Visit note: radio-controlled toy for next autumn's range

The customer imports toys for a retail chain and has to reopen his prices with it every year. He wants a 1:12 remote-control sports car that stands up as a robot, with head and arms out, at one key press, and lies down as a car at the next. Children from six years will use it. He expects 100,000 a year and wants to pay no more than €11 ex works, handset excluded.

What he needs:
- As a car it packs in his standard tray, 450 x 180 x 120 mm inside.
- The robot must look big for the money: at least 280 mm tall and 250 mm across the arms. The whole toy stays under 1.1 kg.
- It drives in both forms, on hard floors and short carpet. The car does 1 m/s and must turn round in a corridor 1 m wide.
- The change takes 3 s at most, and the pose holds when the toy is switched off. It should last 3,000 changes.
- Children will hold it, or push an arm, in the middle of a change. Nothing may strip or break.
- Rating: 3.7 V, 5 W, 30 minutes' play on a charge.
- It works with his existing 2.4 GHz handset at 30 m, and with his existing 3.7 V charging lead, which ends in a two-pin JST SM plug and is used outside the toy.
- EN 71-1 and EN 62115 apply, so the battery may be reached only with a tool.

On our side: we are a plastics moulder with a hand-assembly line. Our presses shoot one material at a time, so no two-colour mouldings, and we have no metalworking shop, so metal pieces are bought in ready to fit.

The designer's answer:

**1. What the brief loads**

The hard moment is leaving the car position. About 0.43 kg has to rise: chest, head and arms (0.24 kg) at the end of 188 mm links, and the links themselves (0.19 kg) at half that reach. That is 0.24 × 9.81 × 0.188 + 0.19 × 9.81 × 0.094 = 0.62 N m about the hinges. The other cases are a child holding the body, a child pushing an arm, and drops. At €11, every extra motor has to justify itself.

**2. A body that stands up with its chest level**

A body on one hinge would tip the nose through 90°, so the grille would face the ceiling and the bonnet the rear. I use a parallelogram instead. The floor plate becomes the legs and front link, the cabin becomes the back and rear link, and the nose rides on both as a level chest. The tail stays on the ground and carries the motors and the cell.

Links of 188 mm put the tip of the head flap at 317 mm. The car is 394 mm long, 162 mm over the mirrors and 107 mm high, inside the tray on every side.

**3. Three points on the floor in both forms**

Steered front wheels would need a motor of their own, a differential at the back and a linkage out to the arms, since the front wheels travel with them. So two rear wheels on a 132 mm track drive separately, and a caster roller runs 141 mm ahead of their axle. The car turns about the middle of that axle. Its nose is 312 mm away, so it sweeps a circle of about 0.63 m.

The front wheels must then hang clear, or they would fight the steering. A buffer stops the body 1.8° nose-up. Front tyres as large as the rear ones would then hang 6.8 mm above the floor nominally, and play and weight would leave 1 to 2 mm of that, too little for carpet. So the front tyres are only 50 mm across: they hang 9.8 mm up and keep 4 to 5 mm under the car's weight.

In car form the chest and legs, about 0.34 kg, hang some 70 mm ahead of the roller and the back lies roughly over it, against a base of about 0.52 kg some 110 mm behind it, so the car does not tip forward. By itself that would leave only (0.52 × 110 − 0.34 × 70) / 141 = 0.24 kg, or 2.3 N, on the two driven tyres together (estimated masses). On carpet they could not turn the car: 0.8 × 2.3 × 0.066 = 0.12 N m of grip against up to 0.15 × 7.0 × 0.141 = 0.15 N m of drag at the caster.

So a steel bar of 81 g, 54 x 20 x 10 mm and bought in drilled, is screwed down over the diffuser, 200 mm behind the roller. It adds 0.081 × 200 / 141 = 0.11 kg, which brings the driven tyres to 0.35 kg, or 3.4 N. Ribs brace its posts against drops. The robot's centre of mass stays more than 30 mm ahead of the axle.

**4. Wheel drives**

Each 130-size motor gives 1.5 mN m at 9,600 rpm. Three spur stages (10:30, 10:30, 12:32) make 24:1, hence 400 rpm and about 0.03 N m at the wheel. On 56 mm tyres that is 1.17 m/s and 0.03 / 0.028 × 2 = 2.1 N of pull. At a rolling resistance of 0.15, carpet asks 0.15 × 10.1 = 1.5 N. The motors have that to spare, and as a car the tyres grip with about 0.8 × 3.4 = 2.7 N. Both drives use the same gears; the left one is the right one turned over.

**5. One motor for the whole change**

- **Crank and link.** A gearbox output on the hinge itself would carry the full 0.62 N m. Two 34 mm cranks with 41 mm links cut that to 0.62 × 27.8 / 33.9 = 0.51 N m before friction, by the ratio of the lever arms in the car position.
- **Worm first.** An all-spur train could run back under that load with the power off. The single-start worm has a lead of tan 4.8° = 0.083, so it holds while friction stays above that. Worm and three spur stages give 1,378:1. With a third of the work getting through, the cranks get 1.5 mN m × 1,378 / 3 = 0.69 N m at 7 rpm. Their 99.5° swing takes 2.4 s.
- **Clutch.** At stall the motor would put 1.6 N m on the cranks. Twelve sprung dogs with 40° flanks start to ride at 27 N × 7.75 mm × 3 / tan(40° − 7°) ≈ 1.0 N m and jump at about 1.1.
- **Last stage in module 1.** At 1.1 N m its teeth carry 73 N over 6.6 mm, about 37 MPa with a form factor of 0.3. Module 0.6 with the same teeth would see about 100 MPa, more than acetal stands.

Two lever switches report the ends of travel, and the controller gives up after 4 s.

**6. Arms and head without motors**

A motor in each arm would add two drives and their wiring across the hinges. Instead, a pin on the legs pushes a slider in the chest by 14 mm as the waist turns. Two 10 mm cranks turn that into 90° at the arms. Each arm hangs on two 66 mm bars, also a parallelogram, so the door keeps facing outward. The robot spans 294 mm.

A sprung detent lets an arm that is pushed back yield at 0.1 N m, about 1.5 N at the bar's end. Pushed forward, a spread arm meets a fixed stop first. Torsion springs raise head and flap, and the cabin folds them down again.

**7. Materials that suit one-shot presses**

- **ABS** for shells, chassis and gear cases, mostly with 2 mm walls. Colour splits follow piece splits: painted roof skins lie on a black cabin.
- **Acetal** for gears, cranks, links and bars, many of which turn on steel. The worm is nylon, because its teeth slide all the time and acetal sliding on acetal wears; the 3,000 changes hang on that mesh.
- **Clear polystyrene** lenses and **TPE** tyres are separate pieces, because we cannot overmould.
- **Steel pins** of 3 mm, headed and knurled by a supplier, carry ankle and waist in 3.2 mm holes.

**8. Power and wires**

A protected 14500 cell holds 0.8 Ah × 3.7 V = 3.0 Wh. It sits on a JST SM plug in a well under the lift gearbox, so the existing lead charges it outside the toy. The door has a captive M3 screw in a brass insert. The board sits on the wheel gearbox with a 31 mm wire aerial, a quarter wave at 2.4 GHz. Only the speaker and headlamp leads cross moving joints. They pass near the ankle axis with slack.

**Making**
- Moulds open along one main direction. Side cores form hinge holes only where a piece needs them.
- Gears are drawn along their axis and gated on an end face, hub or rim.
- Rims, cranks, links, bars and pivot caps serve both sides from one mould each. The smaller front tyres need a mould of their own.
- One tapping screw, 2.6 x 8, does 53 joints.

**Assembly and service**
1. Fit the insert, switches, wheel gearbox, board and tail weight to the chassis.
2. Close the greased lift gearbox, screw it down, and press on cranks and links.
3. Add the feet with their caster, then pin on legs and back.
4. Build the chest with slider and bars; pin it on, then flap and head; close the hood.
5. Fit the tail shell and rear wheels, then the arms.
6. Plug in the cell and shut its door.

The cell changes with one screw. The board is a workshop job: the pressed-on rear wheels must come off before the tail shell, held by four screws from below, can be drawn back.

**Check against the brief**
- Tray 450 x 180 x 120: met, 394 x 162 x 107 mm.
- Height 280, span 250: met, 317 and 294 mm.
- Under 1.1 kg: estimated at 1.03 kg with the tail weight, to be weighed.
- 1 m/s: met by calculation, 1.17 m/s at rated load.
- Corridor of 1 m: expected on hard floors, 0.63 m swept. On carpet to be tested: the rear tyres can turn the car with about 2.7 × 0.066 = 0.18 N m, while the caster's drag may reach 0.15 × 6.7 × 0.141 = 0.14 N m. With the rear tyres' own drag the turn asks (0.14 + 0.15 × 3.4 × 0.066) / 0.066 = 2.6 N of pull. That is more than the motors' rated 2.1 N, though about half of their 5 N at stall, so the car turns more slowly there.
- Hard floors: expected, with about 0.05 × 10.1 = 0.5 N of drag against 2.7 N of grip as a car; the robot stands heavier on its driven wheels.
- Short carpet: to be tested. As a car it has 2.7 N of grip for the 1.5 N that carpet asks. Its front tyres hang 4 to 5 mm clear but may still brush a deeper pile, and the caster fork clears the floor by only 2.3 mm.
- Change in 3 s: to be tested. It takes 2.4 s at rated speed, and a little more because the controller slows the last few degrees. The cranks need up to 0.53 N m some 15° after the start, and with pin friction perhaps 0.62 of their 0.69, so a weak cell or dry pins would slow it further.
- Pose held without power: expected from the worm; to be tested with shaking.
- Held or forced: clutch and detents limit the load, to be tested, except on a spread arm pushed forward. Its stop ends 10.8 mm from the pivot and takes 66 / 10.8 = 6 times the push, so stop, bar and pivot must be worked out for a child's push, and strengthened where they fall short, before release.
- Fingers near the hinges: not met. The lift can still pinch harder there than at the chest, which needs its own finger test. Legs and back sweep through the closing gaps at ankle and back hinge, so no cover can shut them. Before release the lift must be made to run back before its squeeze can injure a finger, or the worm keeps it clamped. To be worked out are the squeeze that a child's finger bears, and how the controller tells a finger from the lift's own load: rising alone takes up to 0.62 of the cranks' 0.69 N m, and on the way down the weight helps to close the gaps, so the motor hardly feels a finger.
- 3.7 V, 5 W, 30 minutes: not shown. At rated capacity a new cell gives 3.0 Wh / 5 W = 36 minutes, and one that has aged to 85% only just reaches 30. But 5 W draws 1.35 A, 1.7 times the current that empties the cell in an hour, and at that rate it gives less. Its running time at 5 W must be measured; if it falls short, the toy needs a cell of larger capacity.
- Handset at 30 m, 3,000 changes, EN 71-1 and EN 62115: to be tested. The steel tail weight lies 17 mm behind the aerial and may cost range, so it must be in place for that test. The tool-locked battery door is in place.
- Charging lead: the cell has the two-pin JST SM connector; its polarity is to be checked against the customer's lead.
- €11: not costed. One lift motor, steering by the wheel motors, shared moulds and one tapping screw for 53 joints serve it; the tail weight and the front tyres' mould add to the cost.
- 100,000 a year: not shown; assembly time and mould cavities are still to be worked out.

Another weak spot is the gap under the front tyres: 4 to 5 mm under the car's weight, and creep in the plastic may take some of it. It stays open: the sag with creep must be worked out, and if it brings the tyres down to the carpet, the buffer must stop the body further nose-up, though that would show, or the tyres must shrink again, though they would look lost in their arches. The model does not yet have one change that is needed before release: a lift that runs back when it pinches a finger.

design.py (build123d, millimetres) builds the pieces and their assembly, and ends with product, the parts list, where each made piece names the folder of its shop programs. Its other words: bodies: what moves as one, the first standing still; joins: how the copies of a body hold; joints: a tree, each at 0 in the pose drawn; stops: copies that meet at the end of a range; loops: pins that close a linkage; couples: gears, screws, belts and cables; followers: pushed along until they touch; rolls: how it runs on the floor; springs: their two ends; cables: drawn only; order: each copy with the way it comes from, and how far; show: about six seconds of the product at work; along: threaded on before the wire is fixed; yearly: how many are made in a year; spec: the ratings, loads, sizes and flows of such a product; drives: what moves each axis. Part 1 of 4:

FILE: design.py
"""Transforming remote-control car robot, 1:12, standing in robot form. It faces +y; the rear axle lies at y = 0."""
import math
from functools import cache
from itertools import combinations

from build123d import *


# ---------------------------------------------------------------- moulding and fastening
WALL = 2.0
DRAFT = 1.0
PIN_D, PIN_RUN, PIN_GRIP = 3.0, 3.2, 2.95  # hinge pin, its running hole and the hole that grips its knurl
PIN_SLIP = 3.15  # a hole that only steadies a pin
PIN_HEAD_D, PIN_HEAD_H = 5.0, 1.0
SHAFT_D, SHAFT_RUN, SHAFT_GRIP = 2.0, 2.2, 1.95  # gear shafts, ISO 2338
SCREW_D, SCREW_L, SCREW_PILOT, SCREW_CLEAR, SCREW_WELL = 2.6, 8.0, 2.1, 3.0, 5.8  # pan-head screw for plastics
BOSS_D, PILOT_DEEP, SEAT = 5.6, 7.5, 2.0  # screw boss, depth of its pilot, plastic under the head
PLUG_WINDOW = (6.8, 5.2)  # passes a JST PH plug of 5.8 x 4.5

# ---------------------------------------------------------------- skeleton: (y, z) of the cross axes
TYRE_R, TYRE_W, TRACK = 28.0, 20.0, 132.0
FRONT_TYRE_R = 25.0  # smaller, so that the car's front tyres hang clear on carpet too
AXLE = (0.0, TYRE_R)
BACK_TURN = 92.0  # from the robot's upright back to the level car
CAMBER = 1.8  # the buffer stops the car so far nose-up: play and its weight take most of that back, and the front tyres still hang free
LIFT_ANGLE = BACK_TURN - CAMBER  # legs and back swing so far between robot and car
LINK = (8.5, 188.0)  # both long sides of the lifting parallelogram
ANKLE = (94.5, 42.0)
BACK_HINGE = (29.0, 74.0)
WAIST = (ANKLE[0] + LINK[0], ANKLE[1] + LINK[1])
COWL = (BACK_HINGE[0] + LINK[0], BACK_HINGE[1] + LINK[1])
BAR_L = 66.0
FRONT_PIVOT, REAR_PIVOT = (48.0, 62.0), (41.0, 42.0)  # (x, y) of the arm bars in the chest
FRONT_AXLE = (106.0, 232.0)


# ---------------------------------------------------------------- drafted features
def spot(axis, u, v, h):
    """The point at h along an axis; (u, v) are the other two coordinates in x, y, z order."""
    return Vector({"x": (h, u, v), "y": (u, h, v), "z": (u, v, h)}[axis])


def polar(centre, radius, angle):
    return (centre[0] + radius * math.cos(math.radians(angle)), centre[1] + radius * math.sin(math.radians(angle)))


def turned(point, centre, angle):
    return polar(centre, math.dist(point, centre), heading(centre, point) + angle)


def heading(a, b):
    return math.degrees(math.atan2(b[1] - a[1], b[0] - a[0]))


def dot(a, b):
    return a[0] * b[0] + a[1] * b[1] + a[2] * b[2]


def cross(a, b):
    return (a[1] * b[2] - a[2] * b[1], a[2] * b[0] - a[0] * b[2], a[0] * b[1] - a[1] * b[0])


def lean(length, draft=DRAFT):
    return abs(length) * math.tan(math.radians(draft))


def rect(u0, u1, v0, v1):
    return [(u0, v0), (u1, v0), (u1, v1), (u0, v1)]


def whole(half):
    """A symmetric outline from its right half."""
    return list(half) + [(-u, v) for u, v in reversed(half) if u]


def inset(points, by, closed=True):
    """A polygon moved inward; an open line moved to its right."""
    count = len(points)
    turn = 1 if closed and sum(a[0] * b[1] - b[0] * a[1] for a, b in zip(points, points[1:] + points[:1])) > 0 else -1
    normals = [polar((0, 0), 1, heading(points[i], points[(i + 1) % count]) + 90 * turn) for i in range(count)]
    out = []
    for i, (u, v) in enumerate(points):
        m = normals[i - 1] if closed or i else normals[0]
        n = normals[i] if closed or i < count - 1 else normals[i - 1]
        k = by / (1 + m[0] * n[0] + m[1] * n[1])
        out.append((u + k * (m[0] + n[0]), v + k * (m[1] + n[1])))
    return out


def strip(line, width):
    return inset(line, width / 2, closed=False) + inset(line, -width / 2, closed=False)[::-1]


def hexagon(across_flats, at=(0, 0), turn=0):
    return [polar(at, across_flats / math.sqrt(3), 60 * k + turn) for k in range(6)]


def closed_by(faces):
    solid = Solid(Shell(faces))
    return solid if solid.volume > 0 else Solid(solid.wrapped.Reversed())


def facets(loops):
    return closed_by([Face(Wire.make_polygon(loop)) for loop in loops])


def prism(axis, outline, a, b, draft=DRAFT, grow=0.0):
    """An outline drawn at a and extruded to b, leaning in by the draft."""
    low = [spot(axis, *p, a) for p in inset(outline, -grow)]
    high = [spot(axis, *p, b) for p in inset(outline, lean(b - a, draft) - grow)]
    return facets([low, high, *([low[i - 1], low[i], high[i], high[i - 1]] for i in range(len(low)))])


def block(x0, x1, y0, y1, z0, z1):
    return Solid.make_box(abs(x1 - x0), abs(y1 - y0), abs(z1 - z0), Plane((min(x0, x1), min(y0, y1), min(z0, z1))))


def peg(axis, at, d, a, b, draft=DRAFT):
    """A round boss or hole, d across at a, tapering toward b."""
    plane = Plane(spot(axis, *at, a), x_dir=spot(axis, 1, 0, 0), z_dir=spot(axis, 0, 0, b - a))
    if not draft:
        return Solid.make_cylinder(d / 2, abs(b - a), plane)
    return Solid.make_cone(d / 2, d / 2 - lean(b - a, draft), abs(b - a), plane)


def bore(axis, at, d, a, b):
    return peg(axis, at, d, a, b, 0)


def lobes(axis, circles, a, b, draft=DRAFT, grow=0.0):
    """The belt line round circles (u, v, radius), listed anticlockwise, extruded from a to b with draft."""
    ways = [heading(p, q) - math.degrees(math.acos((p[2] - q[2]) / math.dist(p[:2], q[:2]))) for p, q in zip(circles, circles[1:] + circles[:1])]
    rings = []
    for h, more in ((a, grow), (b, grow - lean(b - a, draft))):
        edges = []
        for i, c in enumerate(circles):
            start, end, after = ways[i - 1], ways[i - 1] + (ways[i] - ways[i - 1]) % 360, circles[(i + 1) % len(circles)]
            arc = [spot(axis, *polar(c, c[2] + more, t), h) for t in (start, (start + end) / 2, end)]
            edges += [Edge.make_three_point_arc(*arc), Edge.make_line(arc[2], spot(axis, *polar(after, after[2] + more, end), h))]
        rings.append(edges)
    sides = [Face(Wire.make_polygon([p @ 0, p @ 1, q @ 1, q @ 0])) if i % 2 else Face.revolve(Edge.make_line(p @ 0, q @ 0), (ways[i // 2] - ways[i // 2 - 1]) % 360, Axis(spot(axis, *circles[i // 2][:2], 0), spot(axis, 0, 0, -1 if axis == "y" else 1))) for i, (p, q) in enumerate(zip(*rings))]
    return closed_by([Face(Wire(rings[0])), Face(Wire(rings[1])), *sides])


def spanned(points):
    """The faces of the convex body that spans the points: corners, and the normal outward."""
    found = {}
    for a, b, c in combinations(points, 3):
        normal = cross([q - p for p, q in zip(a, b)], [q - p for p, q in zip(a, c)])
        size = math.hypot(*normal)
        if size > 1e-4:
            heights = [(dot(p, normal) - dot(a, normal)) / size for p in points]
            if max(heights) < 1e-7 or min(heights) > -1e-7:
                way = 1 if max(heights) < 1e-7 else -1
                found[tuple(p for p, h in zip(points, heights) if abs(h) < 1e-7)] = [way * v / size for v in normal]
    return found


def facet_body(points, wall=0.0, mouth=()):
    """The convex, flat-faced body that spans the points. With wall, the room inside it, open through the faces that look along mouth."""
    loops = []
    for corners, normal in spanned(points).items():
        middle = sum(map(Vector, corners), Vector()) / len(corners)
        first = Vector(corners[0]) - middle
        loops.append(sorted(map(Vector, corners), key=lambda p: math.atan2(first.cross(p - middle).dot(Vector(normal)), first.dot(p - middle))))
    if not wall:
        return facets(loops)
    room = block(-400, 400, -400, 400, -400, 400)
    for corners, normal in spanned(points).items():
        depth = -1 if any(dot(normal, way) > 0.999 for way in mouth) else wall
        room = room.split(Plane(Vector(corners[0]) - Vector(normal) * depth, z_dir=normal), Keep.BOTTOM)
    return room


def across(points):
    """Points and their mirror images in x."""
    return list(points) + [(-p[0], *p[1:]) for p in points if p[0]]


def both(*solids):
    """Features of the right side, and their mirror images on the left."""
    return [*solids, *(s.mirror(Plane.YZ) for s in solids)]


def shifted(solid, x=0.0, y=0.0, z=0.0):
    return solid.moved(Location((x, y, z)))


def under(solid, at, slope_x, slope_y):
    """What lies below the plane through a point that rises by these slopes."""
    return solid.split(Plane(at, z_dir=(-slope_x, -slope_y, 1)), Keep.BOTTOM)


def over(solid, at, slope_x, slope_y):
    """What lies above that plane."""
    return solid.split(Plane(at, z_dir=(-slope_x, -slope_y, 1)), Keep.TOP)


def crowned(points, crowns):
    """The closed line through points; each side bulges to its left by its share in crowns."""
    edges = []
    for a, b, crown in zip(points, points[1:] + points[:1], crowns):
        bulge = Vector(a.Z - b.Z, 0, b.X - a.X) * 2 * crown
        edges.append(Edge.make_bezier(a, (a + b) / 2 + bulge, b) if crown else Edge.make_line(a, b))
    return Wire(edges)


def coachwork(rows, crowns, wall=0.0, deeper=0.0):
    """A symmetric body lofted along y. Each row is y and its half section (x, z) from the crest down to the hem; the corners run on as creases.
    With wall, the room inside it; deeper carries it on below the hem."""
    wires = []
    for y, half in rows:
        line = inset([(-x, z) for x, z in reversed(half[1:])] + half, wall, closed=False)
        (xa, za), (xb, zb) = line[-2:]
        hem = half[-1][1] - deeper
        x = xb + (xb - xa) * (hem - zb) / (zb - za)
        wires.append(crowned([Vector(u, y, v) for u, v in [(-x, hem), *line[1:-1], (x, hem)]], [*reversed(crowns), *crowns, 0]))
    return Solid.make_loft(wires)


def screw_post(axis, at, root, tip, deep=PILOT_DEEP):
    """A boss from root to tip, and the pilot hole in its tip."""
    way = math.copysign(1, tip - root)
    return peg(axis, at, BOSS_D + 2 * lean(tip - root), root, tip), peg(axis, at, SCREW_PILOT, tip + way * 0.2, tip - way * deep, 0.6)


def plug_window(axis, at, size, a, b):
    """An opening that a lead's plug passes."""
    return prism(axis, rect(at[0] - size[0] / 2, at[0] + size[0] / 2, at[1] - size[1] / 2, at[1] + size[1] / 2), a, b)


def rib(axis, u0, u1, v0, v1, a, b):
    return prism(axis, rect(u0, u1, v0, v1), a, b, 0.6)


def lug(x0, x1, at, radius, root):
    """An upright hinge lug between x0 and x1, round about the pin at (y, z), standing on the level root."""
    way = math.copysign(1, at[1] - root)
    wide = lean(at[1] - root, 0.6)
    return rib("z", x0 - wide, x1 + wide, at[0] - 30, at[0] + 30, root, at[1] + way * (radius + 1)) & lobes("x", [(*at, radius), (at[0], root - way * 10, radius + 0.06 * (abs(at[1] - root) + 10))], x0 - 1, x1 + 1, 0)


def screw_well(axis, at, mouth, face):
    """A hollow post from its open mouth to the face that it holds, and the well and hole for the screw."""
    way = math.copysign(1, face - mouth)
    wide = SCREW_WELL + 2 * lean(face - mouth)
    return peg(axis, at, wide + 2.8, mouth, face), [peg(axis, at, wide, mouth - way * 0.1, face - way * SEAT), bore(axis, at, SCREW_CLEAR, mouth, face + way * 0.1)]


def flat(groups):
    return [item for group in groups for item in group]


# ---------------------------------------------------------------- tail shell, its grille and the wing
TAIL_ROWS = [  # crest, spine edge, deck ridge, deck edge, valley, valley, haunch, shoulder, hem
    (-88, [(0, 59), (9, 59), (30, 61), (35, 61.5), (40, 62), (47, 63.5), (57, 66), (66, 53), (71, 13)]),
    (-55, [(0, 64), (9, 63.5), (32, 65), (37, 65), (42, 65), (49, 66), (59, 71), (70, 57), (73.5, 13)]),
    (-22, [(0, 73), (9, 72), (36, 73), (40, 71), (43, 68), (50, 68), (62, 75), (74, 62), (76.5, 13)]),
    (12, [(0, 85), (10, 84), (40, 86), (50, 77.5), (52, 69.5), (58.5, 69.5), (66, 74), (75.5, 63), (77.5, 13)]),
    (46, [(0, 91), (11, 90), (43, 91.5), (60, 83.5), (61.5, 68.5), (67.5, 68.5), (72, 69.5), (75.5, 60), (77.5, 13)]),
    (80, [(0, 92), (11, 91.5), (44, 92), (66, 82), (67, 68), (70, 68), (73, 68), (75.5, 60), (77.5, 13)]),
    (114, [(0, 92), (11, 91.5), (44, 92), (66, 82), (67, 68), (70, 68), (73, 68), (75, 60), (77.5, 13)]),
]
TAIL_CROWNS = [0, 0, 0.03, 0, 0, 0.05, 0.12, 0.005]
TAIL_HEM = 13.0
STERN_PLAN, STERN_Z, STERN_RAKE = [(0, -80), (24, -79.5), (48, -76), (95, -65)], 38.0, 20.0  # the stern's line in plan at that height, and its lean
STERN_LIP = [(0, 39), (22, 39), (28, 43), (46, 45), (54, 41), (66, 40), (69, 12)]  # (x, z) of the stern's lower edge
STERN_CORNER = [(-36, 8), (-36, 12), (-69, 37), (-95, 37), (-95, 8)]  # (y, z): the flanks rise behind the wheels
TAIL_FRONT = [(62, 110), (61, 82), (52, 70), (52, 65), (62, 64), (93, 55.5), (104, 28), (110, 18), (110.2, 5), (130, 5), (130, 110)]  # (y, z) of the edge that the doors shut on
DECK_FRONT = [(0, 47), (11.6, 47), (11.6, 17.5), (17, 17.5), (21.6, 26), (21.6, 44), (39, 48), (44, 66), (70, 57)]  # (x, y): with the slots for the back's arms
PILLAR_X = 58.0
JAMB, JAMB_LEDGE = [(50.4, 62), (50, 84), (64, 85.2), (72, 78), (82, 58), (82, 55.6), (62, 61)], [(50, 62.7), (62, 61.7), (81, 56.6), (81, 90), (49.5, 90)]  # (y, z) of the wall behind the door
INTAKE, INTAKE_X = [(77, 26), (100.5, 26), (87, 60), (85, 66), (57, 66)], 65.5  # (y, z) of the side intake, x of its back
ARCH_R, ARCH_X = 31.0, 54.0
LOUVRE = [(37.5, -8), (33, 0), (17, -21), (11, -21), (9.5, 0), (9.5, 26), (38.5, 26)]  # (x, y), y from the notch of its rear edge
LOUVRE_PLACES = [(0, 34, 95.6), (-0.5, 12, 90.2), (-1.5, -9, 82.2)]
LOUVRE_SLOPES = [(0.34, 0.08), (-0.7, 0.08)]  # across and along, of its inner and outer face
DUCT = [(63.5, 16, 74), (66.5, -7, 76), (55, -7, 76), (64, -6, 70.5), (58, -6, 70.5), (60, -20, 77), (63, 14, 80), (67, -8, 80), (54, -8, 80)]
FIN, FIN_T = [(28, 84), (26, 89.5), (-23, 88), (-45, 90.5), (-46, 64.5), (-20, 70)], 3.4  # its back edge stands upright
LAMP_RECESS = [(10.5, 55.2), (9, 59.2), (46.5, 62.9), (56, 66.7), (61.3, 64), (62.5, 57), (61, 51.2), (45.6, 58.4), (18, 55.4)]
LAMP_BAR = [(12.2, 56.4), (11.4, 58.3), (46.6, 61.9), (55, 65.3), (55.8, 63.9), (50.2, 61.2), (60.8, 54.2), (60.3, 52.7), (45.9, 59.5)]  # (x, z) of the Y-shaped tail lamp
LAMP_GILLS = [[(53, 61.3), (56.8, 63.1), (60.3, 63.2), (60.7, 61.5)], [(53.8, 60.2), (60.9, 60.4), (61.5, 55.2)]]
STERN_MESH = [(0, 54), (20, 54), (45, 57), (59.5, 50), (65, 43.2), (54, 43.8), (46, 48.6), (30, 48.6), (22.6, 44.7), (0, 44.7)]
MESH_PITCH, MESH_CELL, MESH_FROM, STERN_WALL = 2.7, 1.9, (22.0, 45.4), 2.5
BUMPER = [(0, 44.7), (22.6, 44.7), (30, 48.6), (46, 48.6), (54, 43.8), (66, 43.1), (66, 36), (0, 36)]
STERN_TRIANGLES = [[(-5.5, 45.8), (5.5, 45.8), (0, 53)], [(2, 53), (14.5, 53), (8, 45.6)], [(10.8, 45.8), (21.5, 45.8), (16.8, 52.6)]]
FLANK_GILLS = [[(33, z), (44 - k, z - 1), (33, z + 1.6)] for k, z in ((0, 44), (3, 48), (6, 52))]
FLANK_SPEAR = [(33, 38.2), (45.5, 39.2), (33, 40.6)]
SILL_BAND, SILL_PROUD = [(35, 12), (35, 17), (44, 23), (76, 24.2), (103, 22.5), (108, 12)], 0.6  # (y, z)
GRILLE_PLAN = [(0, -46.6), (20, -46.6), (38, -35), (45, -22), (54, 12), (63.6, 46), (64.8, 51.5), (68.8, 51.5), (60.2, 12), (51.5, -22), (48, -63), (11, -69), (0, -69)]
GRILLE_T, GRILLE_MESH_FROM = 1.2, (12.0, -65.0)
GRILLE_MESH = [[(40.4, -30), (45.4, -22), (50, -4), (56, -4), (51.2, -22), (49.5, -42), (39, -42)], [(12.5, -68), (19, -52), (28.5, -52), (37, -56), (37.5, -63.5)]]
VENT_BROW, VENT_BROW_TOP = [(45.5, -62), (39.5, -54), (29, -48.8), (17.5, -48.8), (10, -66)], (0, -49, 70.4)
TAIL_SCREWS = across([(42.5, -54.0, 50.0), (46.0, 30.0, 68.0)])  # (x, y, z of the joint)
WING_PLAN = [(0, -51.5), (29, -55.5), (68, -51), (68, -72), (28, -77), (0, -77)]
WING_Z, WING_T = 82.0, 3.2
END_PLATE_SIDE = [(-50, 86), (-57, 86.6), (-74, 86), (-69, 74), (-57, 62), (-40, 62), (-43, 69)]
END_PLATE_END = [(67, 88), (70.4, 88), (70.2, 76), (61, 63), (57.4, 64.4), (66.8, 77)]
PYLON, PYLON_T = [(-45.4, 90.5), (-82, 88), (-78, 82), (-72, 72), (-66, 60), (-46.4, 60)], 3.8
PYLON_FOOT = [(3, -57, 60), (2.6, -57, 74.5), (0.6, -50, 60), (0.6, -50, 73), (0.6, -65, 60), (0.6, -65, 72)]
WING_SCREW, WING_SCREW_Z = (0.0, -57.0), 62.1
WING_TENON = (62.0, 64.0, -57.0, -49.0, 63.5)  # x, y and foot: it keys each end plate in the haunch
WING_HEEL = [(60, 70.4), (65, 66.6), (65, 64), (60, 64)]  # behind the tenon the end plate's foot runs level


@cache
def tail_form(wall=0.0, deeper=0.0):
    return coachwork(TAIL_ROWS, TAIL_CROWNS, wall, deeper)


def stern(wall=0.0):
    """All that lies ahead of the raked stern."""
    plan = whole(STERN_PLAN + [(95, 200)])
    return prism("z", plan, 0, 100, STERN_RAKE, lean(STERN_Z, STERN_RAKE) - wall * 1.07)


def intake(wall=0.0):
    return prism("x", INTAKE, PILLAR_X, 84, -2, wall) & prism("z", rect(INTAKE_X - wall, 99, 0, 130), 0, 100, -2)


def louvres(wall=0.0):
    step = prism("z", LOUVRE, -17, 4, 5, lean(17, 5) - wall)
    for slopes in LOUVRE_SLOPES:
        step = under(step, (*LOUVRE[1], -wall * math.hypot(1, *slopes)), *slopes)
    return both(*(shifted(step, *place) for place in LOUVRE_PLACES))


def wheel_arch():
    return lobes("x", [(*AXLE, ARCH_R), (AXLE[0], AXLE[1] - 60, ARCH_R + 3)], ARCH_X, 90, 0)


def stern_marks(outlines):
    return both(*(prism("y", outline, -55, -90, 0) for outline in outlines))


def honeycomb(outline, origin):
    """The cells of a mesh that lie within an outline."""
    field = Face(Wire.make_polygon([(*p, 0) for p in inset(outline, 0.62 * MESH_CELL)]))
    cells = [(origin[0] + MESH_PITCH * (i + j % 2 / 2), origin[1] + j * MESH_PITCH * math.sqrt(3) / 2) for i in range(18) for j in range(28)]
    return [hexagon(MESH_CELL, at, 30) for at in cells if field.is_inside((*at, 0))]


def flank_gills():
    return [facet_body([(75.9, *p) for p in gill] + [(79, *p) for p in inset(gill, -0.15)]) for gill in FLANK_GILLS + [FLANK_SPEAR]]


def make_tail_shell():
    posts, pilots = zip(*(screw_post("z", (x, y), z + 26, z, 13) for x, y, z in TAIL_SCREWS))
    x0, x1, y0, y1, foot = WING_TENON
    jamb = prism("x", JAMB, 50, 70, 0) & prism("y", [(PILLAR_X + 0.2, 55), (PILLAR_X + 2.2, 55), (PILLAR_X + 1.6, 86), (PILLAR_X - 0.4, 86)], 40, 90, 0)
    pillar = prism("x", [(110.5 - WALL, 0), (110 - WALL, 17.5), (100, 24.5), (78, 24.5), (78, 100), (130, 100), (130, 0)], PILLAR_X, 90, 0)
    with BuildPart() as room:
        add([tail_form(WALL, 6), *louvres(WALL)])
        add(stern(STERN_WALL), mode=Mode.INTERSECT)
        add([*both(intake(WALL), shifted(facet_body(DUCT), z=-WALL)), *posts], mode=Mode.SUBTRACT)
        add(both(rib("z", x0 - 1.8, x1 + 6, y0 - 1.9, y1 + 1.9, 75, foot - 1.9), prism("x", JAMB_LEDGE, PILLAR_X + 0.6, 80, 0)), mode=Mode.SUBTRACT)
        add(both(pillar & prism("z", rect(INTAKE_X - WALL, 99, 0, 140), 0, 100, -2)), mode=Mode.SUBTRACT)
    with BuildPart() as tail:  # the stern, with its bumper, sunken mesh and lamps
        add([stern(), prism("y", whole(BUMPER), -55, -90, 0) & stern(-1.0)])
        add(prism("y", whole(STERN_MESH), -55, -90, 0).cut(stern(0.6), *stern_marks(STERN_TRIANGLES[1:]), prism("y", STERN_TRIANGLES[0], -55, -90, 0)), mode=Mode.SUBTRACT)
        add([mark - stern(1.1) for mark in stern_marks([LAMP_RECESS, *honeycomb(STERN_MESH, MESH_FROM)])], mode=Mode.SUBTRACT)
        add([mark & stern(-proud) for proud, marks in ((0.6, [LAMP_BAR]), (-0.2, LAMP_GILLS)) for mark in stern_marks(marks)])
    with BuildPart() as shell:
        add(tail_form())
        add(tail.part, mode=Mode.INTERSECT)
        add(both(prism("x", SILL_BAND, 70, 80, 0) & shifted(tail_form(), x=SILL_PROUD)))
        add([*louvres(), rib("z", -FIN_T / 2, FIN_T / 2, -60, 30, 60, 95) & prism("x", FIN, -3, 3, 0)])
        add(room.part, mode=Mode.SUBTRACT)
        add([prism("z", whole(DECK_FRONT + [(70, 130), (0, 130)]), 100, 66, 0.6), *both(intake(), facet_body(DUCT), wheel_arch(), *flank_gills())], mode=Mode.SUBTRACT)
        add([*both(prism("x", TAIL_FRONT, PILLAR_X + 0.5, 90, 0)), prism("x", STERN_CORNER, -90, 90, 0)], mode=Mode.SUBTRACT)
        add([prism("y", whole(STERN_LIP + [(0, 12)]), -95, -62, 0), bore("z", WING_SCREW, SCREW_CLEAR, 55, 70), bore("z", WING_SCREW, SCREW_WELL - 0.4, 58, WING_SCREW_Z), *pilots], mode=Mode.SUBTRACT)
        add(both(prism("z", rect(x0, x1, y0, y1), foot - 0.3, 75, -0.6, 0.1)), mode=Mode.SUBTRACT)
        add(both(jamb))
    return shell.part


def dimple(cell, form):
    """A shallow pocket in the top of a form, with its floor parallel to the surface."""
    middle = [sum(v) / len(cell) for v in zip(*cell)]
    at, normal = max(form.find_intersection_points(Axis((*middle, 0), (0, 0, 1))), key=lambda hit: hit[0].Z)
    return prism("z", cell, at.Z - 3, at.Z + 2, 0).split(Plane(at - normal * 0.4, z_dir=normal), Keep.TOP)


def make_tail_grille():
    with BuildPart() as grille:
        add([tail_form(-GRILLE_T), under(prism("z", strip(VENT_BROW, 3), 61, 72, 4), VENT_BROW_TOP, 0, 0.3)])
        add(prism("z", whole(GRILLE_PLAN), 55, 73, 0.6), mode=Mode.INTERSECT)
        add([tail_form(-0.06, 2), block(-90, 0, -90, 60, 50, 80)], mode=Mode.SUBTRACT)
        add([dimple(cell, tail_form(-GRILLE_T)) for field in GRILLE_MESH for cell in honeycomb(field, GRILLE_MESH_FROM)], mode=Mode.SUBTRACT)
        mirror(about=Plane.YZ)
        add(bore("z", WING_SCREW, SCREW_CLEAR, 55, 70), mode=Mode.SUBTRACT)
    return grille.part


def make_wing():
    """Drawn along y: every member is thickest in the plane of its screw, and thins toward both edges."""

    def member(section, draft):
        return prism("y", section, WING_SCREW[1], -38, draft).fuse(prism("y", section, WING_SCREW[1], -84, draft))

    with BuildPart() as wing:
        add(member(rect(-72, 72, WING_Z - WING_T / 2, WING_Z + WING_T / 2), 1.2) & prism("z", whole(WING_PLAN), 75, 90, 0))
        add([*both(member(END_PLATE_END, 0.8) & prism("x", END_PLATE_SIDE, 50, 75, 0)), member(rect(-PYLON_T / 2, PYLON_T / 2, 55, 95), 0.8) & prism("x", PYLON, -3, 3, 0), facet_body(across(PYLON_FOOT))])
        add([tail_form(-0.05), tail_form(-GRILLE_T - 0.02) & block(-9, 9, -75, -40, 50, 80), peg("z", WING_SCREW, SCREW_PILOT, 62, 71.5, 0.6), *both(prism("y", WING_HEEL, WING_SCREW[1], -70, -0.6))], mode=Mode.SUBTRACT)
        x0, x1, y0, y1, foot = WING_TENON
        add(both(rib("y", x0, x1, foot, 70.3, y0, y1)))
    return wing.part


# ---------------------------------------------------------------- the back: cabin, roof, rear panel and flap, drawn as they lie on the car
CABIN_ROWS = [  # crest, roof crease, roof edge, pillar, foot of the side window
    (44, [(0, 94), (17, 93.5), (39, 92), (43, 89), (54, 56)]),
    (76, [(0, 98.5), (21, 98), (41, 96), (45, 92.5), (59, 56)]),
    (112, [(0, 101), (25, 100.5), (41.5, 98), (45.5, 94.5), (63.5, 56)]),
    (148, [(0, 98), (29, 96.5), (44.5, 93), (49.5, 89.5), (66, 56)]),
    (180, [(0, 88.5), (31, 86), (53, 81), (57.5, 78), (67, 56)]),
    (208, [(0, 78.5), (32, 76), (60, 71), (64, 68), (67.5, 56)]),
    (236, [(0, 68.5), (33, 66.5), (62, 63.5), (66, 61.5), (68, 56)]),
]
CABIN_CROWNS = [0.004, 0.015, 0.08, 0.04]
ROOF_T, CABIN_T, CABIN_GATE = 1.6, 2.0, (0.0, 118.0, 99.3)  # the roof is relieved over the gate
COWL_PLAN = [(62, 209), (46, 222), (22, 230.5), (0, 232.5)]
WINDOW_FOOT = [(70, 50), (70, 88), (75, 87), (78, 77), (92, 64), (125, 64.5), (148, 67.5), (185, 67.5), (209, 67), (240, 62), (240, 50)]  # (y, z): it clears the arms when they lag 8 degrees
WINDOW_BARS = [[(63, 98.5), (45, 94)], [(68, 171.5), (56.5, 176)]]  # (x, y) of the foot and the top of each
PANEL_SEAM = [(0, 71.7), (2.5, 71.7), (13, 73.5), (38, 74.7)]
ROOF_PLAN = [(70, 75), (70, 208), (59.2, 209), (51.6, 180), (43, 148), (24, 150.5), (0, 151.5)]
ROOF_BAND = [(20.3, 76.5), (36.5, 76.5), (39.5, 146.8), (29.8, 148)]
WIPERS = [[(-55, 211), (-27, 226.5), (-21, 223.3), (18, 224.3)], [(13, 229.3), (56, 210.3)]]
ROOF_HEM = [(70, 50), (70, 90.3), (112, 92.5), (130, 91.2), (148, 87.3), (180, 75.5), (212, 64.5), (212, 50)]  # (y, z)
PANEL_PLAN = [(0, 56), (2.2, 56), (4.5, 49), (12, 57.5), (38, 58), (38, 74.4), (13, 73.2), (2.5, 71.2), (0, 71.2)]
SCOOP = [(0, 107.5, 100), (12.5, 101.5, 99), (0, 105.5, 104.2), (10, 100.5, 103.2), (0, 74, 103.4), (11, 74, 101.8), (15, 74, 95), (0, 38, 95), (7, 38, 93.6), (13, 38, 89), (0, 107.5, 89), (14, 101.5, 89)]
ROOF_SCREWS = across([(31.0, 86.0, 88.0), (31.0, 136.0, 87.0)])
PANEL_SCREWS = across([(33.0, 66.5, 85.5)])
BACK_RIB_END = 148.0  # each hinge arm runs on as a rib under the roof, which carries the car's nose
BACK_ARM_X, BACK_ARM = (12.5, 16.0), [(38, 71), (66, 75.5), (71, 77), (BACK_RIB_END, 94.5), (BACK_RIB_END, 98.5), (60, 98.5), (60, 90), (56, 86), (32, 77.4)]
LINK_EYE = (66.0, 80.0)  # where the lift links push
CAR_COWL = turned(COWL, BACK_HINGE, -BACK_TURN)
COWL_LUG_X, HINGE_R = (21.0, 24.0), 4.5
FLAP_W, FLAP_EAR_X, FLAP_STOP_Z = 33.0, (13.8, 16.5), 65.5
FLAP_TOP, FLAP_T = [(233, 69.3), (254, 63), (272, 57)], 1.8  # (y, z) along its face
FLAP_BROW = [(0, 257, 65), (17, 251.5, 66.6), (0, 273, 57.8), (17, 273, 57.3), (0, 255.5, 50), (17, 250, 50), (17, 273, 50), (0, 273, 50)]
FLAP_FLANGE = [(231, 65), (234, 68), (254, 62), (269, 57), (269, 55.8), (254, 57.6), (231, 61)]
FLAP_RIB = [(0, 257.5, 64.4), (1.4, 257.5, 61), (0, 235, 69.6), (1, 235, 68)]
TO_ROBOT = Pos(0, *BACK_HINGE) * Rot(BACK_TURN, 0, 0) * Pos(0, -BACK_HINGE[0], -BACK_HINGE[1])


@cache
def cabin_form(wall=0.0, deeper=0.0):
    return coachwork(CABIN_ROWS, CABIN_CROWNS, wall, deeper)


def roof_part(plan, screws, bands=()):
    """A painted skin that lies on the cabin: the scoop runs over both skins."""
    posts, pilots = zip(*(screw_post("z", (x, y), z + 12, z, 7) for x, y, z in screws))
    with BuildPart() as room:
        add(cabin_form(ROOF_T, 3))
        add(facet_body(across(SCOOP), ROOF_T, [(0, 0, -1)]))
        add(posts, mode=Mode.SUBTRACT)
    with BuildPart() as skin:
        add([cabin_form(), facet_body(across(SCOOP)), *(band & cabin_form(-0.6) for band in bands)])
        add(prism("z", plan, 62, 108, 0), mode=Mode.INTERSECT)
        add([room.part, *pilots, *both(prism("x", ROOF_HEM, 39, 75, 0)), peg("z", CABIN_GATE[:2], 7, 98, CABIN_GATE[2] + 0.5)], mode=Mode.SUBTRACT)
    return skin.part


def make_roof():
    return roof_part(whole(PANEL_SEAM + ROOF_PLAN), ROOF_SCREWS, both(prism("z", ROOF_BAND, 92, 104, 6)))


def make_roof_panel():
    return roof_part(whole(PANEL_PLAN), PANEL_SCREWS)


def cabin_holes():
    """The cross holes that the side cores of the cabin's mould form: the right ones, then the left."""
    right = [bore("x", BACK_HINGE, PIN_GRIP, BACK_ARM_X[0] - 1, 17), bore("x", LINK_EYE, PIN_GRIP, BACK_ARM_X[0] - 1, 17), bore("x", CAR_COWL, PIN_SLIP, COWL_LUG_X[0] - 1, 25)]
    return right, [bore("x", BACK_HINGE, PIN_SLIP, 1 - BACK_ARM_X[0], -17), bore("x", LINK_EYE, PIN_GRIP, 1 - BACK_ARM_X[0], -17), bore("x", CAR_COWL, PIN_GRIP, 1 - COWL_LUG_X[0], -25)]


def make_cabin():
    """Windscreen and side windows in one gloss moulding, which also is the rear link of the lifting parallelogram."""
    screws = ROOF_SCREWS + PANEL_SCREWS
    arm_side = prism("x", BACK_ARM, 10, 18, 0).fuse(lobes("x", [(*BACK_HINGE, HINGE_R), (*LINK_EYE, HINGE_R)], 10, 18, 0))
    x0, x1 = BACK_ARM_X
    arm = prism("y", [(x0 + 0.2, 68), (x1 - 0.1, 68), (x1 + 0.2, 99), (x0 - 0.1, 99)], 60, BACK_RIB_END + 1, 0)
    arm = arm.fuse(prism("y", [(x0 + 0.07, 68), (x1 - 0.07, 68), (x1, BACK_HINGE[1]), (x1 - 0.2, 92), (x0 + 0.2, 92), (x0, BACK_HINGE[1])], 20, 60, 0)) & arm_side
    with BuildPart() as room:
        add(cabin_form(ROOF_T + CABIN_T, 3))
        add([peg("z", (x, y), BOSS_D + 4.8, z + 12, z - SEAT) for x, y, z in screws], mode=Mode.SUBTRACT)
        add(rib("z", -FLAP_W / 2, FLAP_W / 2, 225, 228, 72, FLAP_STOP_Z), mode=Mode.SUBTRACT)
    with BuildPart() as cabin:
        add([cabin_form(ROOF_T + 0.05), *(prism("z", strip(line, 1.8), 66, 74, 3) & cabin_form(ROOF_T - 0.9) for line in WIPERS)])
        add(prism("z", whole([(0, 60), (39.5, 60), (39.5, 72), (70, 72), (70, 205)] + COWL_PLAN), 50, 108, 0), mode=Mode.INTERSECT)
        add([room.part, *both(prism("x", WINDOW_FOOT, 39, 75, 0))], mode=Mode.SUBTRACT)
        rear, front = (turned(corner, BACK_HINGE, -CAMBER) for corner in (BUFFER[3], BUFFER[2]))
        add(prism("x", [rear, front, (front[0] + 0.1, 94.5), (rear[0] - 0.1, 94.5)], -13, 13, 0))
        add(both(arm - (block(0, 20, 60, BACK_RIB_END + 1, 88, 110) - cabin_form(ROOF_T + 1, 8)), lug(*COWL_LUG_X, CAR_COWL, HINGE_R, 76) & cabin_form(ROOF_T + 1, 8)))
        grooves = [prism("z", strip(bar, 1.2), 57, 95, 0) - cabin_form(ROOF_T + 0.45) for bar in WINDOW_BARS]
        cups = flat([peg("z", (x, y), BOSS_D + 1.2, z + 14, z), bore("z", (x, y), SCREW_CLEAR, z - 4, z + 1)] for x, y, z in screws)
        add([*both(*grooves), *cups, *flat(cabin_holes())], mode=Mode.SUBTRACT)
    return cabin.part


def make_flap():
    (y0, z0), _, (y1, z1) = FLAP_TOP
    top = [(225, FLAP_STOP_Z), (y0 - 0.1, FLAP_STOP_Z), *FLAP_TOP, (y1 + 2, z1 - 0.7)]
    plan = whole([(0, 225.1), (FLAP_W / 2, 225.1), (FLAP_W / 2, y1 - 3), (FLAP_W / 2 - 3, y1), (0, y1)])
    ear = lobes("x", [(*CAR_COWL, HINGE_R), (CAR_COWL[0] + 1, CAR_COWL[1] - 8.5, 2.2), (232, 62.5, 2.5)], 10, 18, 0) & rib("z", FLAP_EAR_X[0], FLAP_EAR_X[1] - 0.05, 205, 240, 66, 46)
    ledge = TO_ROBOT.inverse() * block(11, FLAP_EAR_X[0] + 1, COWL[0] + 6.5, COWL[0] + 9.5, COWL[1] + SPRING_R + SPRING_WIRE / 2, COWL[1] + SPRING_R + 1.9)
    hollow = shifted(facet_body(FLAP_BROW), y=2, z=-2.6) & prism("z", rect(0.6, FLAP_EAR_X[0] + 1, 240, y1 - 4), 52, 70)
    with BuildPart() as flap:
        add([prism("x", top + [(y1 + 2, 50), (225, 50)], -20, 20, 0), *both(facet_body(FLAP_BROW)), facet_body(across(FLAP_RIB))])
        add(prism("z", plan, 70, 52, 0.6), mode=Mode.INTERSECT)
        add([prism("x", inset(top, FLAP_T, closed=False) + [(y1 + 2, 45), (225, 45)], -20, 20, 0), *both(hollow)], mode=Mode.SUBTRACT)
        add(both(ear, ledge, prism("x", FLAP_FLANGE, 10, 20, 0) & rib("z", FLAP_W / 2 - 1.7, FLAP_W / 2 - 0.05, 225, 275, 69, 55)))
        add(bore("x", CAR_COWL, PIN_RUN, -20, 20), mode=Mode.SUBTRACT)
    return flap.part


# ---------------------------------------------------------------- the chest: hood, lamps, frame, slider and head
HOOD_ROWS = [  # crest, nose crease, bonnet edge, wing crease, wing crown, shoulder, hem
    (40, [(0, 274.5), (19, 274), (56, 273), (63, 275), (70, 273), (74, 262), (75.5, 221)]),
    (66, [(0, 268.5), (17, 268), (52, 266), (59, 269), (68.5, 267), (73.5, 257), (75.5, 221)]),
    (90, [(0, 260), (15, 259.5), (50, 256.5), (56, 258), (66, 254.5), (71.5, 244), (74, 221)]),
    (110, [(0, 250), (13, 249.5), (48, 244), (54, 242.5), (61, 236), (66, 230), (69, 221)]),
    (132, [(0, 234.5), (12, 234), (44, 228.5), (49, 227), (54, 225), (58, 223), (60, 221)]),
]
HOOD_CROWNS = [0, 0.012, 0, 0.06, 0.08, 0.005]
HOOD_WALL, HOOD_HEM, SPLITTER_T = 2.3, 221.0, 3.4
HOOD_PLAN = [(0, 56), (17.4, 55.5), (40, 50), (62, 45.5), (80, 45), (80, 104), (62, 114), (54.5, 115), (53.5, 105), (12, 125), (0, 126)]
HOOD_ROOM = [(0, 20), (80, 20), (80, 101.7), (61.4, 112), (53.6, 113), (53, 106.2), (12, 125.8), (0, 126.8)]
HEAD_NOTCH = [(0, 30), (17.2, 30), (17.2, 92), (14.5, 95), (0, 95)]
SPLITTER = [(0, 90), (77.4, 90), (76.6, 109), (54, 119), (25, 132), (19, 130.5), (0, 131.5)]
WINGLET = [(91, 222), (92, 238), (97, 239), (108, 222)]  # its top stands free of the wing
HOOD_ARCH, HOOD_ARCH_X = [(20, 215), (82, 215), (81, 236), (77, 252), (70, 261), (64.5, 265), (64, 280), (20, 280)], 66.4
HOOD_VENT = [(20, 98, 256.6), (49, 83, 260.5), (50, 74, 264.5), (22, 90, 260), (22, 95.5, 256.2), (48, 81, 259.6), (20, 98, 262), (50, 83, 266), (50, 72, 268), (21, 88, 264)]
LAMP_PLAN, LENS_T = [(67, 72), (80, 72), (80, 111), (58, 111), (56.5, 103), (60, 86)], 1.1
LAMP_SIDE = [(73.5, 262), (78, 257.5), (89, 248.5), (103, 238), (106.5, 237), (106.5, 280), (73.5, 280)]
LAMP_BOWL = [(67.6, 77.5), (69.4, 77.5), (69.3, 86), (67.8, 94), (65.2, 102.5), (63.5, 104.3), (58.2, 104.3), (58, 102), (61.2, 86.6)]
BOWL_FLOOR, BOWL_SLOPES, BOWL_WALL = (64.0, 90.0, 247.8), (-0.85, -0.92), 2.6  # a point of its floor, the floor's fall across and along, and its thickness upright
REFLECTOR_T, BEZEL_H, BEZEL_D, BEZELS, REFLECTOR_BARS = 2.4, 4.0, 5.6, [(65.0, 88.0), (62.6, 97.0)], (82.5, 92.5, 101.5)  # heights are upright; the lamp stands in the first bezel
LAMP_HOLE, LAMP_SEAT_Z = 3.06, 246.0
HOOD_NICK = [(20, 65, 268.4), (23.5, 56, 268.8), (20, 56, 269), (19.6, 66, 272), (24.2, 52, 273), (19.6, 52, 273)]
SPLITTER_SCOOP = [(51.5, 119.5, 223), (67.5, 112.6, 223), (66, 108, 223), (52, 115, 223), (55, 116.4, 229.8), (63.5, 112.6, 229.8), (63, 110, 229.8), (55, 114, 229.8)]
DECK_Z = (238.5, 240.5)
DECK_PLAN = [(0, 33), (22, 33), (22, 31), (45, 31), (46.5, 42), (52.2, 44), (52.2, 78), (58.4, 87), (58.4, 98.5), (53, 100.5), (24, 113.5), (0, 116)]
DECK_WELL = [(0, 35.15), (16, 35.15), (16, 112.4), (0, 112.4)]
GRILLE_LINE = [(0, 117), (24, 114.5), (53, 101.5)]
GRILLE_BAR_Z, FOG_LAMP, GRILLE_POSTS = 234.4, (43.0, 240.0), (-36.0, 0.0, 36.0)
GRILLE_STRUT = [(11, 236), (13.5, 236), (24.5, 224.8), (21.5, 224.8)]
HOOD_SCREWS = across([(47.5, 83.0, 243.0), (53.5, 92.0, 243.0)])
DECK_WIRE_HOLE = (42.0, 90.5)
WAIST_LUGS, WAIST_LEG_X = [(22.7, 25.7), (33.3, 36.3)], (26.1, 32.9)
TOWER_X = (17.2, 20.4)  # cowl hinge
CAP_Z, CAP_SCREWS = (255.4, 258.2), [(40.5, 54.0), (43.0, 73.0)]
LOW_BAR_Z, HIGH_BAR_Z, BAR_W, BAR_EYE_R = (240.7, 246.3), (249.5, 255.1), 5.4, 3.6
SLIDER_Z, SLIDER_X = (240.7, 242.7), (27.0, 37.0)
GUIDES = [(64, 70), (79, 85)]  # y of the hooks that hold the slider down
BAR_CRANK, BAR_CRANK_D, ARM_CRANK_TOP = 10.0, 4.0, 248.8
ARM_SPRING_D, ARM_SPRING_WIRE, ARM_SPRING_FREE = 6.8, 0.8, 9.5
ARM_DOGS, ARM_DOG_H, DETENT_R, DETENT_Z = 4, 0.6, 5.6, 243.6  # the detent's dogs, its discs, and the underside of the bar's disc
SLIDER_HEAD_X, SLIDER_HEAD_TOP = (22.5, 35.1), 244.5  # the thick end round each slot
ARM_STOP = [(47.6, 44.9), (51.8, 44.9), (51.8, 49.5), (50, 49.5), (50, 46.8), (47.6, 46.8)]  # a spread arm that is pushed forward meets it before its detent lets go
SLOT_PLAY = (0.02, 0.22)  # on the flank that shuts the doors, and on the other
CRANK_PIN = polar(REAR_PIVOT, BAR_CRANK, 225)
SLIDER_TRAVEL = BAR_CRANK * math.sqrt(2)
YOKE_PIN = (WAIST[0] - SLIDER_TRAVEL / (1 - math.cos(math.radians(LIFT_ANGLE))), WAIST[1])
PRONG_TIP, PRONG_CHAMFER = YOKE_PIN[1] - 2, 1.5  # the legs' top bar swings past the chamfer on the slider's rear prongs
SPRING_WIRE, SPRING_R, SPRING_TURNS, SPRING_PITCH, SPRING_LEG, SPRING_FREE = 0.5, 3.1, 11.25, 0.6, 9.5, -155
SPRING_L = SPRING_TURNS * SPRING_PITCH
STOP_BAR_Y, STOP_BAR_TOP, LEG_GROOVE = (33.0, 35.15), 257.3, 1.2  # two grooves in it hold the springs' fixed legs
HEAD_SEAM, HELMET, HELMET_R, HEAD_WALL, HEAD_SWING = 68.0, (0.0, 283.5), 13.5, 1.6, 57.0
FACE = [(11.5, 68, 281), (11, 68, 270), (6.5, 68, 260.5), (10, 79, 280), (9, 78.5, 272), (0, 83, 279), (0, 82.5, 270), (4.5, 77, 263), (2, 78.5, 261.3)]
VISOR = [(0, 277.5), (9, 280), (12.6, 284), (12, 294.5), (9.2, 291), (8.6, 285), (0, 281.5)]
CREST = [(0, 282.5), (2.4, 283.5), (3.6, 298), (0, 298.4)]
NOSE = [(0, 84.6, 271), (0, 83.4, 278), (2.6, 81, 270.5), (1, 81.5, 278), (0, 80, 270)]
CHIN = [(0, 81.6, 262), (2.6, 81.4, 267.5), (0, 82.8, 268), (3.2, 77, 267.5), (1.5, 77, 261.3)]
COLLAR = [(12.5, 68, 279), (13, 68, 267), (11, 68, 264.9), (9, 55, 277), (10.5, 50.5, 268), (8, 52, 265.2)]

HELMET_FIN, MOUTH = [(8.4, 286), (10.6, 286), (9.9, 292.5), (8.7, 292.5)], rect(-2.8, 2.8, 268.5, 269.5)
NECK_X, HEAD_SCREW, HEAD_PEG = 3.0, (0.0, 284.0), (0.0, 268.4)
SLEEVE_D, SLEEVE_X = 5.3, FLAP_EAR_X[0] - 0.3  # the neck's two sleeves carry the springs
SPRING_X = (NECK_X + 0.5 + SPRING_L, SPRING_L + 0.6 - FLAP_EAR_X[0])


@cache
def hood_form(wall=0.0, deeper=0.0):
    return coachwork(HOOD_ROWS, HOOD_CROWNS, wall, deeper)


def lamp_bed(play=0.0):
    return prism("z", LAMP_PLAN, 280, 225, 0, -play) & prism("x", LAMP_SIDE, 50, 85, 0, -play)


def bowl_level(height):
    """The plane so far above the floor of the headlamp's bowl."""
    return (Vector(BOWL_FLOOR) + Vector(0, 0, height), *BOWL_SLOPES)


def lamp_bowl(wall=0.0, floor=0.0):
    return over(prism("z", LAMP_BOWL, 228, 270, -0.6, wall - 0.2), *bowl_level(-floor))


def make_hood():
    posts, pilots = zip(*(screw_post("z", (x, y), z + 20, z, deep) for (x, y, z), deep in zip(HOOD_SCREWS, (13, 9, 13, 9))))
    with BuildPart() as room:
        add(hood_form(HOOD_WALL, 1.2))
        add(prism("z", whole(HOOD_ROOM), HOOD_HEM - 3, 280), mode=Mode.INTERSECT)
        add([*posts, *both(lamp_bowl(1.5, BOWL_WALL), peg("z", BEZELS[0], 6.6, LAMP_SEAT_Z + 10, LAMP_SEAT_Z))], mode=Mode.SUBTRACT)
    winglet = prism("x", WINGLET, 70, 80, 0) & prism("z", [(75.3, 88), (77.3, 88), (76.4, 110), (74.4, 110)], 222, 241, 0.8)
    with BuildPart() as hood:
        add(hood_form())
        add(prism("z", whole(HOOD_PLAN), HOOD_HEM - 1, 280, 0.6), mode=Mode.INTERSECT)
        add([prism("z", whole(SPLITTER), HOOD_HEM, HOOD_HEM + SPLITTER_T), *both(winglet, facet_body(SPLITTER_SCOOP))])
        add(room.part, mode=Mode.SUBTRACT)
        add([prism("z", whole(HEAD_NOTCH), 280, 245, 0.6, 0.2), *both(prism("x", HOOD_ARCH, HOOD_ARCH_X, 90, 0), facet_body(HOOD_VENT), facet_body(HOOD_NICK)), *pilots], mode=Mode.SUBTRACT)
        add(both(lamp_bed() - hood_form(LENS_T)), mode=Mode.SUBTRACT)
        add(both(lamp_bowl(), bore("z", BEZELS[0], LAMP_HOLE, LAMP_SEAT_Z - 1, LAMP_SEAT_Z + 8), peg("z", BEZELS[0], 4.6, LAMP_SEAT_Z - 8, LAMP_SEAT_Z)), mode=Mode.SUBTRACT)
    return hood.part


def make_right_reflector():
    """Lies on the floor of the hood's bowl, under the lens."""
    plan = prism("z", LAMP_BOWL, 228, 270, 0.6, -0.25)
    bezels = [peg("z", at, BEZEL_D + 0.5, 232, 262) for at in BEZELS]
    bars = [rib("z", 55, 72, y - 0.8, y + 0.8, 228, 270) for y in REFLECTOR_BARS]
    with BuildPart() as reflector:
        add([under(plan, *bowl_level(REFLECTOR_T)), *(under(feature & plan, *bowl_level(BEZEL_H)) for feature in bezels + bars)])
        add([under(block(50, 80, 70, 110, 220, 275), *bowl_level(0.05)), bore("z", BEZELS[0], LAMP_HOLE + 0.3, 232, 262), over(peg("z", BEZELS[1], 3.6, 256, 232), *bowl_level(REFLECTOR_T))], mode=Mode.SUBTRACT)
    return reflector.part


def make_left_reflector():
    return make_right_reflector().mirror(Plane.YZ)


def make_right_lens():
    with BuildPart() as lens:
        add(hood_form(-0.15))
        add(lamp_bed(0.15), mode=Mode.INTERSECT)
        add(hood_form(LENS_T - 0.03, 1), mode=Mode.SUBTRACT)
    return lens.part


def make_left_lens():
    return make_right_lens().mirror(Plane.YZ)


def grille_front(proud):
    return prism("z", whole([(0, 60), (53, 60)] + GRILLE_LINE[::-1]), 223.2, 250, 1, proud)


def chest_holes():
    return [bore("x", WAIST, PIN_GRIP, WAIST_LUGS[0][0] - 1, WAIST_LUGS[1][1] + 1), bore("x", COWL, PIN_RUN, TOWER_X[0] - 1, TOWER_X[1] + 1)]


def make_chest_frame():
    low, top = DECK_Z
    posts, pilots = zip(*(screw_post("z", at, top - 0.5, CAP_Z[0], 12) for at in across(CAP_SCREWS)))
    wells, screw_holes = zip(*(screw_well("z", (x, y), low, z) for x, y, z in HOOD_SCREWS))
    hooks = flat([rib("z", SLIDER_X[1] + 0.2, SLIDER_X[1] + 2.2, a, b, top - 1, 244.6), rib("z", SLIDER_X[1] - 1.8, SLIDER_X[1] + 1, a + 0.2, b - 0.2, SLIDER_Z[1] + 0.3, 244.6)] for a, b in GUIDES)
    windows = [block(SLIDER_X[1] - 2, SLIDER_X[1] + 0.2, a - 0.2, b + 0.2, low - 1, top + 1) for a, b in GUIDES]
    arm_stop = prism("z", ARM_STOP, top - 0.5, LOW_BAR_Z[1] - 0.3, 0.6)
    behind = whole([(0, 50), (60, 50), (60, 98.4)] + GRILLE_LINE[1::-1])
    with BuildPart() as grille:
        add(grille_front(0))
        add(prism("y", rect(-52, 52, GRILLE_BAR_Z - 1.1, GRILLE_BAR_Z + 1.1), 100, 122) & grille_front(3))
        add([*both(prism("y", GRILLE_STRUT, 112, 122), peg("y", FOG_LAMP, 8.5, 100, 109)), *(prism("y", rect(x - 0.9, x + 0.9, GRILLE_BAR_Z, 249), 100, 122, 0.6) & grille_front(1.8) for x in GRILLE_POSTS)])
        add(both(peg("y", FOG_LAMP, 5.5, 110, 106.8)), mode=Mode.SUBTRACT)
        add([prism("z", behind, 222, top - 1, 1, -WALL), prism("z", behind, 252, top - 1, 1, -WALL - 0.1), *both(block(WAIST_LUGS[1][1] + 0.3, 60, 90, 120, 220, GRILLE_BAR_Z - 1.2))], mode=Mode.SUBTRACT)
        add(both(rib("z", *WAIST_LUGS[1], WAIST[0] - 6.5, WAIST[0] + 7, low + 0.5, WAIST[1] - 5.5), rib("z", WAIST_LUGS[1][0] + 0.5, 58, WAIST[0] - 6.7, WAIST[0] - 4.9, low + 0.5, 224)))
    with BuildPart() as frame:
        add(prism("z", whole(DECK_PLAN), low, top))
        add([grille.part, *wells])
        add(hood_form(HOOD_WALL + 0.3, 3).fuse(block(-60, 60, 20, 45, 230, 250)), mode=Mode.INTERSECT)
        add([prism("z", whole(DECK_WELL), top + 1, low - 1, 0), *both(*windows)], mode=Mode.SUBTRACT)
        add([prism("y", whole([(0, low), (TOWER_X[0] + 1, low), (TOWER_X[0] + 1, 249), (13.2, 249), (12.8, STOP_BAR_TOP), (0, STOP_BAR_TOP)]), 30, 40, 0) & rib("z", -30, 30, STOP_BAR_Y[0] - 0.15, STOP_BAR_Y[1] + 0.15, low, 260), *posts])
        add(both(*hooks, arm_stop, *(peg("z", at, 2 * BAR_EYE_R, top - 0.5, LOW_BAR_Z[0]) for at in (FRONT_PIVOT, REAR_PIVOT)), lug(*TOWER_X, COWL, HINGE_R, top - 0.5), *(lug(*x, WAIST, HINGE_R, low + 0.5) for x in WAIST_LUGS)))
        add([*pilots, *flat(screw_holes), *both(*chest_holes()), *(bore("z", at, PIN_GRIP, low - 0.1, top + 0.5) for at in across([FRONT_PIVOT, REAR_PIVOT]))], mode=Mode.SUBTRACT)
        add([prism("z", rect(x - LEG_GROOVE / 2, x + LEG_GROOVE / 2, COWL[0] - SPRING_R - SPRING_WIRE / 2, COWL[0]), COWL[1] - SPRING_LEG - 0.5, STOP_BAR_TOP + 1, -0.6) for x in SPRING_X], mode=Mode.SUBTRACT)
        add(plug_window("z", DECK_WIRE_HOLE, PLUG_WINDOW[::-1], low - 0.1, top + 0.1), mode=Mode.SUBTRACT)
    return frame.part


def make_pivot_cap():
    """Steadies the tops of two arm pins, which stand in the deck; the left one is the same piece, turned over."""
    with BuildPart() as cap:
        add(lobes("z", [(*REAR_PIVOT, 4), (*FRONT_PIVOT, 4), (*CAP_SCREWS[1], 4), (*CAP_SCREWS[0], 4.5)], *CAP_Z))
        add([bore("z", at, d, 250, 260) for d, places in ((PIN_SLIP, (FRONT_PIVOT, REAR_PIVOT)), (SCREW_CLEAR, CAP_SCREWS)) for at in places], mode=Mode.SUBTRACT)
        add([peg("z", at, PIN_SLIP + 0.8, face, face + way * 0.5, 45) for at in (FRONT_PIVOT, REAR_PIVOT) for face, way in zip(CAP_Z, (1, -1))], mode=Mode.SUBTRACT)
    return cap.part


def make_slider():
    """A Scotch yoke: the legs' pin works its fork, and its two slots turn the arm cranks."""
    (x0, x1), (low, top), y, v = SLIDER_X, SLIDER_Z, YOKE_PIN[0], CRANK_PIN[1]
    rear, front = y - PIN_D / 2 - SLOT_PLAY[1], y + PIN_D / 2 + SLOT_PLAY[0]
    bridge = [(0, y + 4.5), (3, y + 4.5), (3, rear - 3.2), (19, rear - 3.2), (19, y + 8.2), (0, y + 8.2)]
    plan = [*bridge[:4], (x0, y - 12), (x0, v + 20), (SLIDER_HEAD_X[0], v + 7), (SLIDER_HEAD_X[0], v - 6.5), (x1, v - 6.5), (x1, y - 1), *bridge[4:]]
    prongs = [rib("z", 3, 8, a, b, root, tip) for a, b in ((rear - 3.2, rear), (front, front + 3.2)) for root, tip in ((low, PRONG_TIP), (top, 245.2))]
    corner = [(rear - 3.2, PRONG_TIP + PRONG_CHAMFER), (rear - 3.2, PRONG_TIP), (rear - 3.2 + PRONG_CHAMFER, PRONG_TIP)]
    slot_w, slot_y, slot_end = BAR_CRANK_D + sum(SLOT_PLAY), v + (SLOT_PLAY[1] - SLOT_PLAY[0]) / 2, REAR_PIVOT[0] - BAR_CRANK - 0.3
    slot = [block(slot_end, 40, slot_y - slot_w / 2, slot_y + slot_w / 2, low, 246), bore("z", (slot_end, slot_y), slot_w, low, 246)]
    with BuildPart() as slider:
        add([prism("z", whole(plan), low, top, 0), prism("z", whole(bridge), top, 244.2, 0), rib("z", -15, 15, y + 4.5, y + 8.2, low, 236.5)])
        add(both(prism("z", rect(*SLIDER_HEAD_X, v - 6.5, v + 7), top, SLIDER_HEAD_TOP)))
        add(both(block(0, 8.6, rear, front, low, 246), *slot), mode=Mode.SUBTRACT)
        add(both(*prongs))
        add(prism("x", corner, -9, 9, 0, 0.1), mode=Mode.SUBTRACT)
    return slider.part


def helmet(way, grow=0.0):
    """Half the helmet's dome, ahead of the seam or behind it."""
    with BuildPart() as dome:
        with BuildSketch(Plane.XY.offset(HELMET[1])):
            with Locations((0, HEAD_SEAM - way)):
                Ellipse(HELMET_R + grow, 17 + grow)
            with Locations((0, HEAD_SEAM)):
                Rectangle(30, 30, align=(Align.MIN, Align.MIN if way > 0 else Align.MAX), mode=Mode.INTERSECT)
        revolve(axis=Axis((0, 0, HELMET[1]), (0, 1, 0)))
    return dome.part
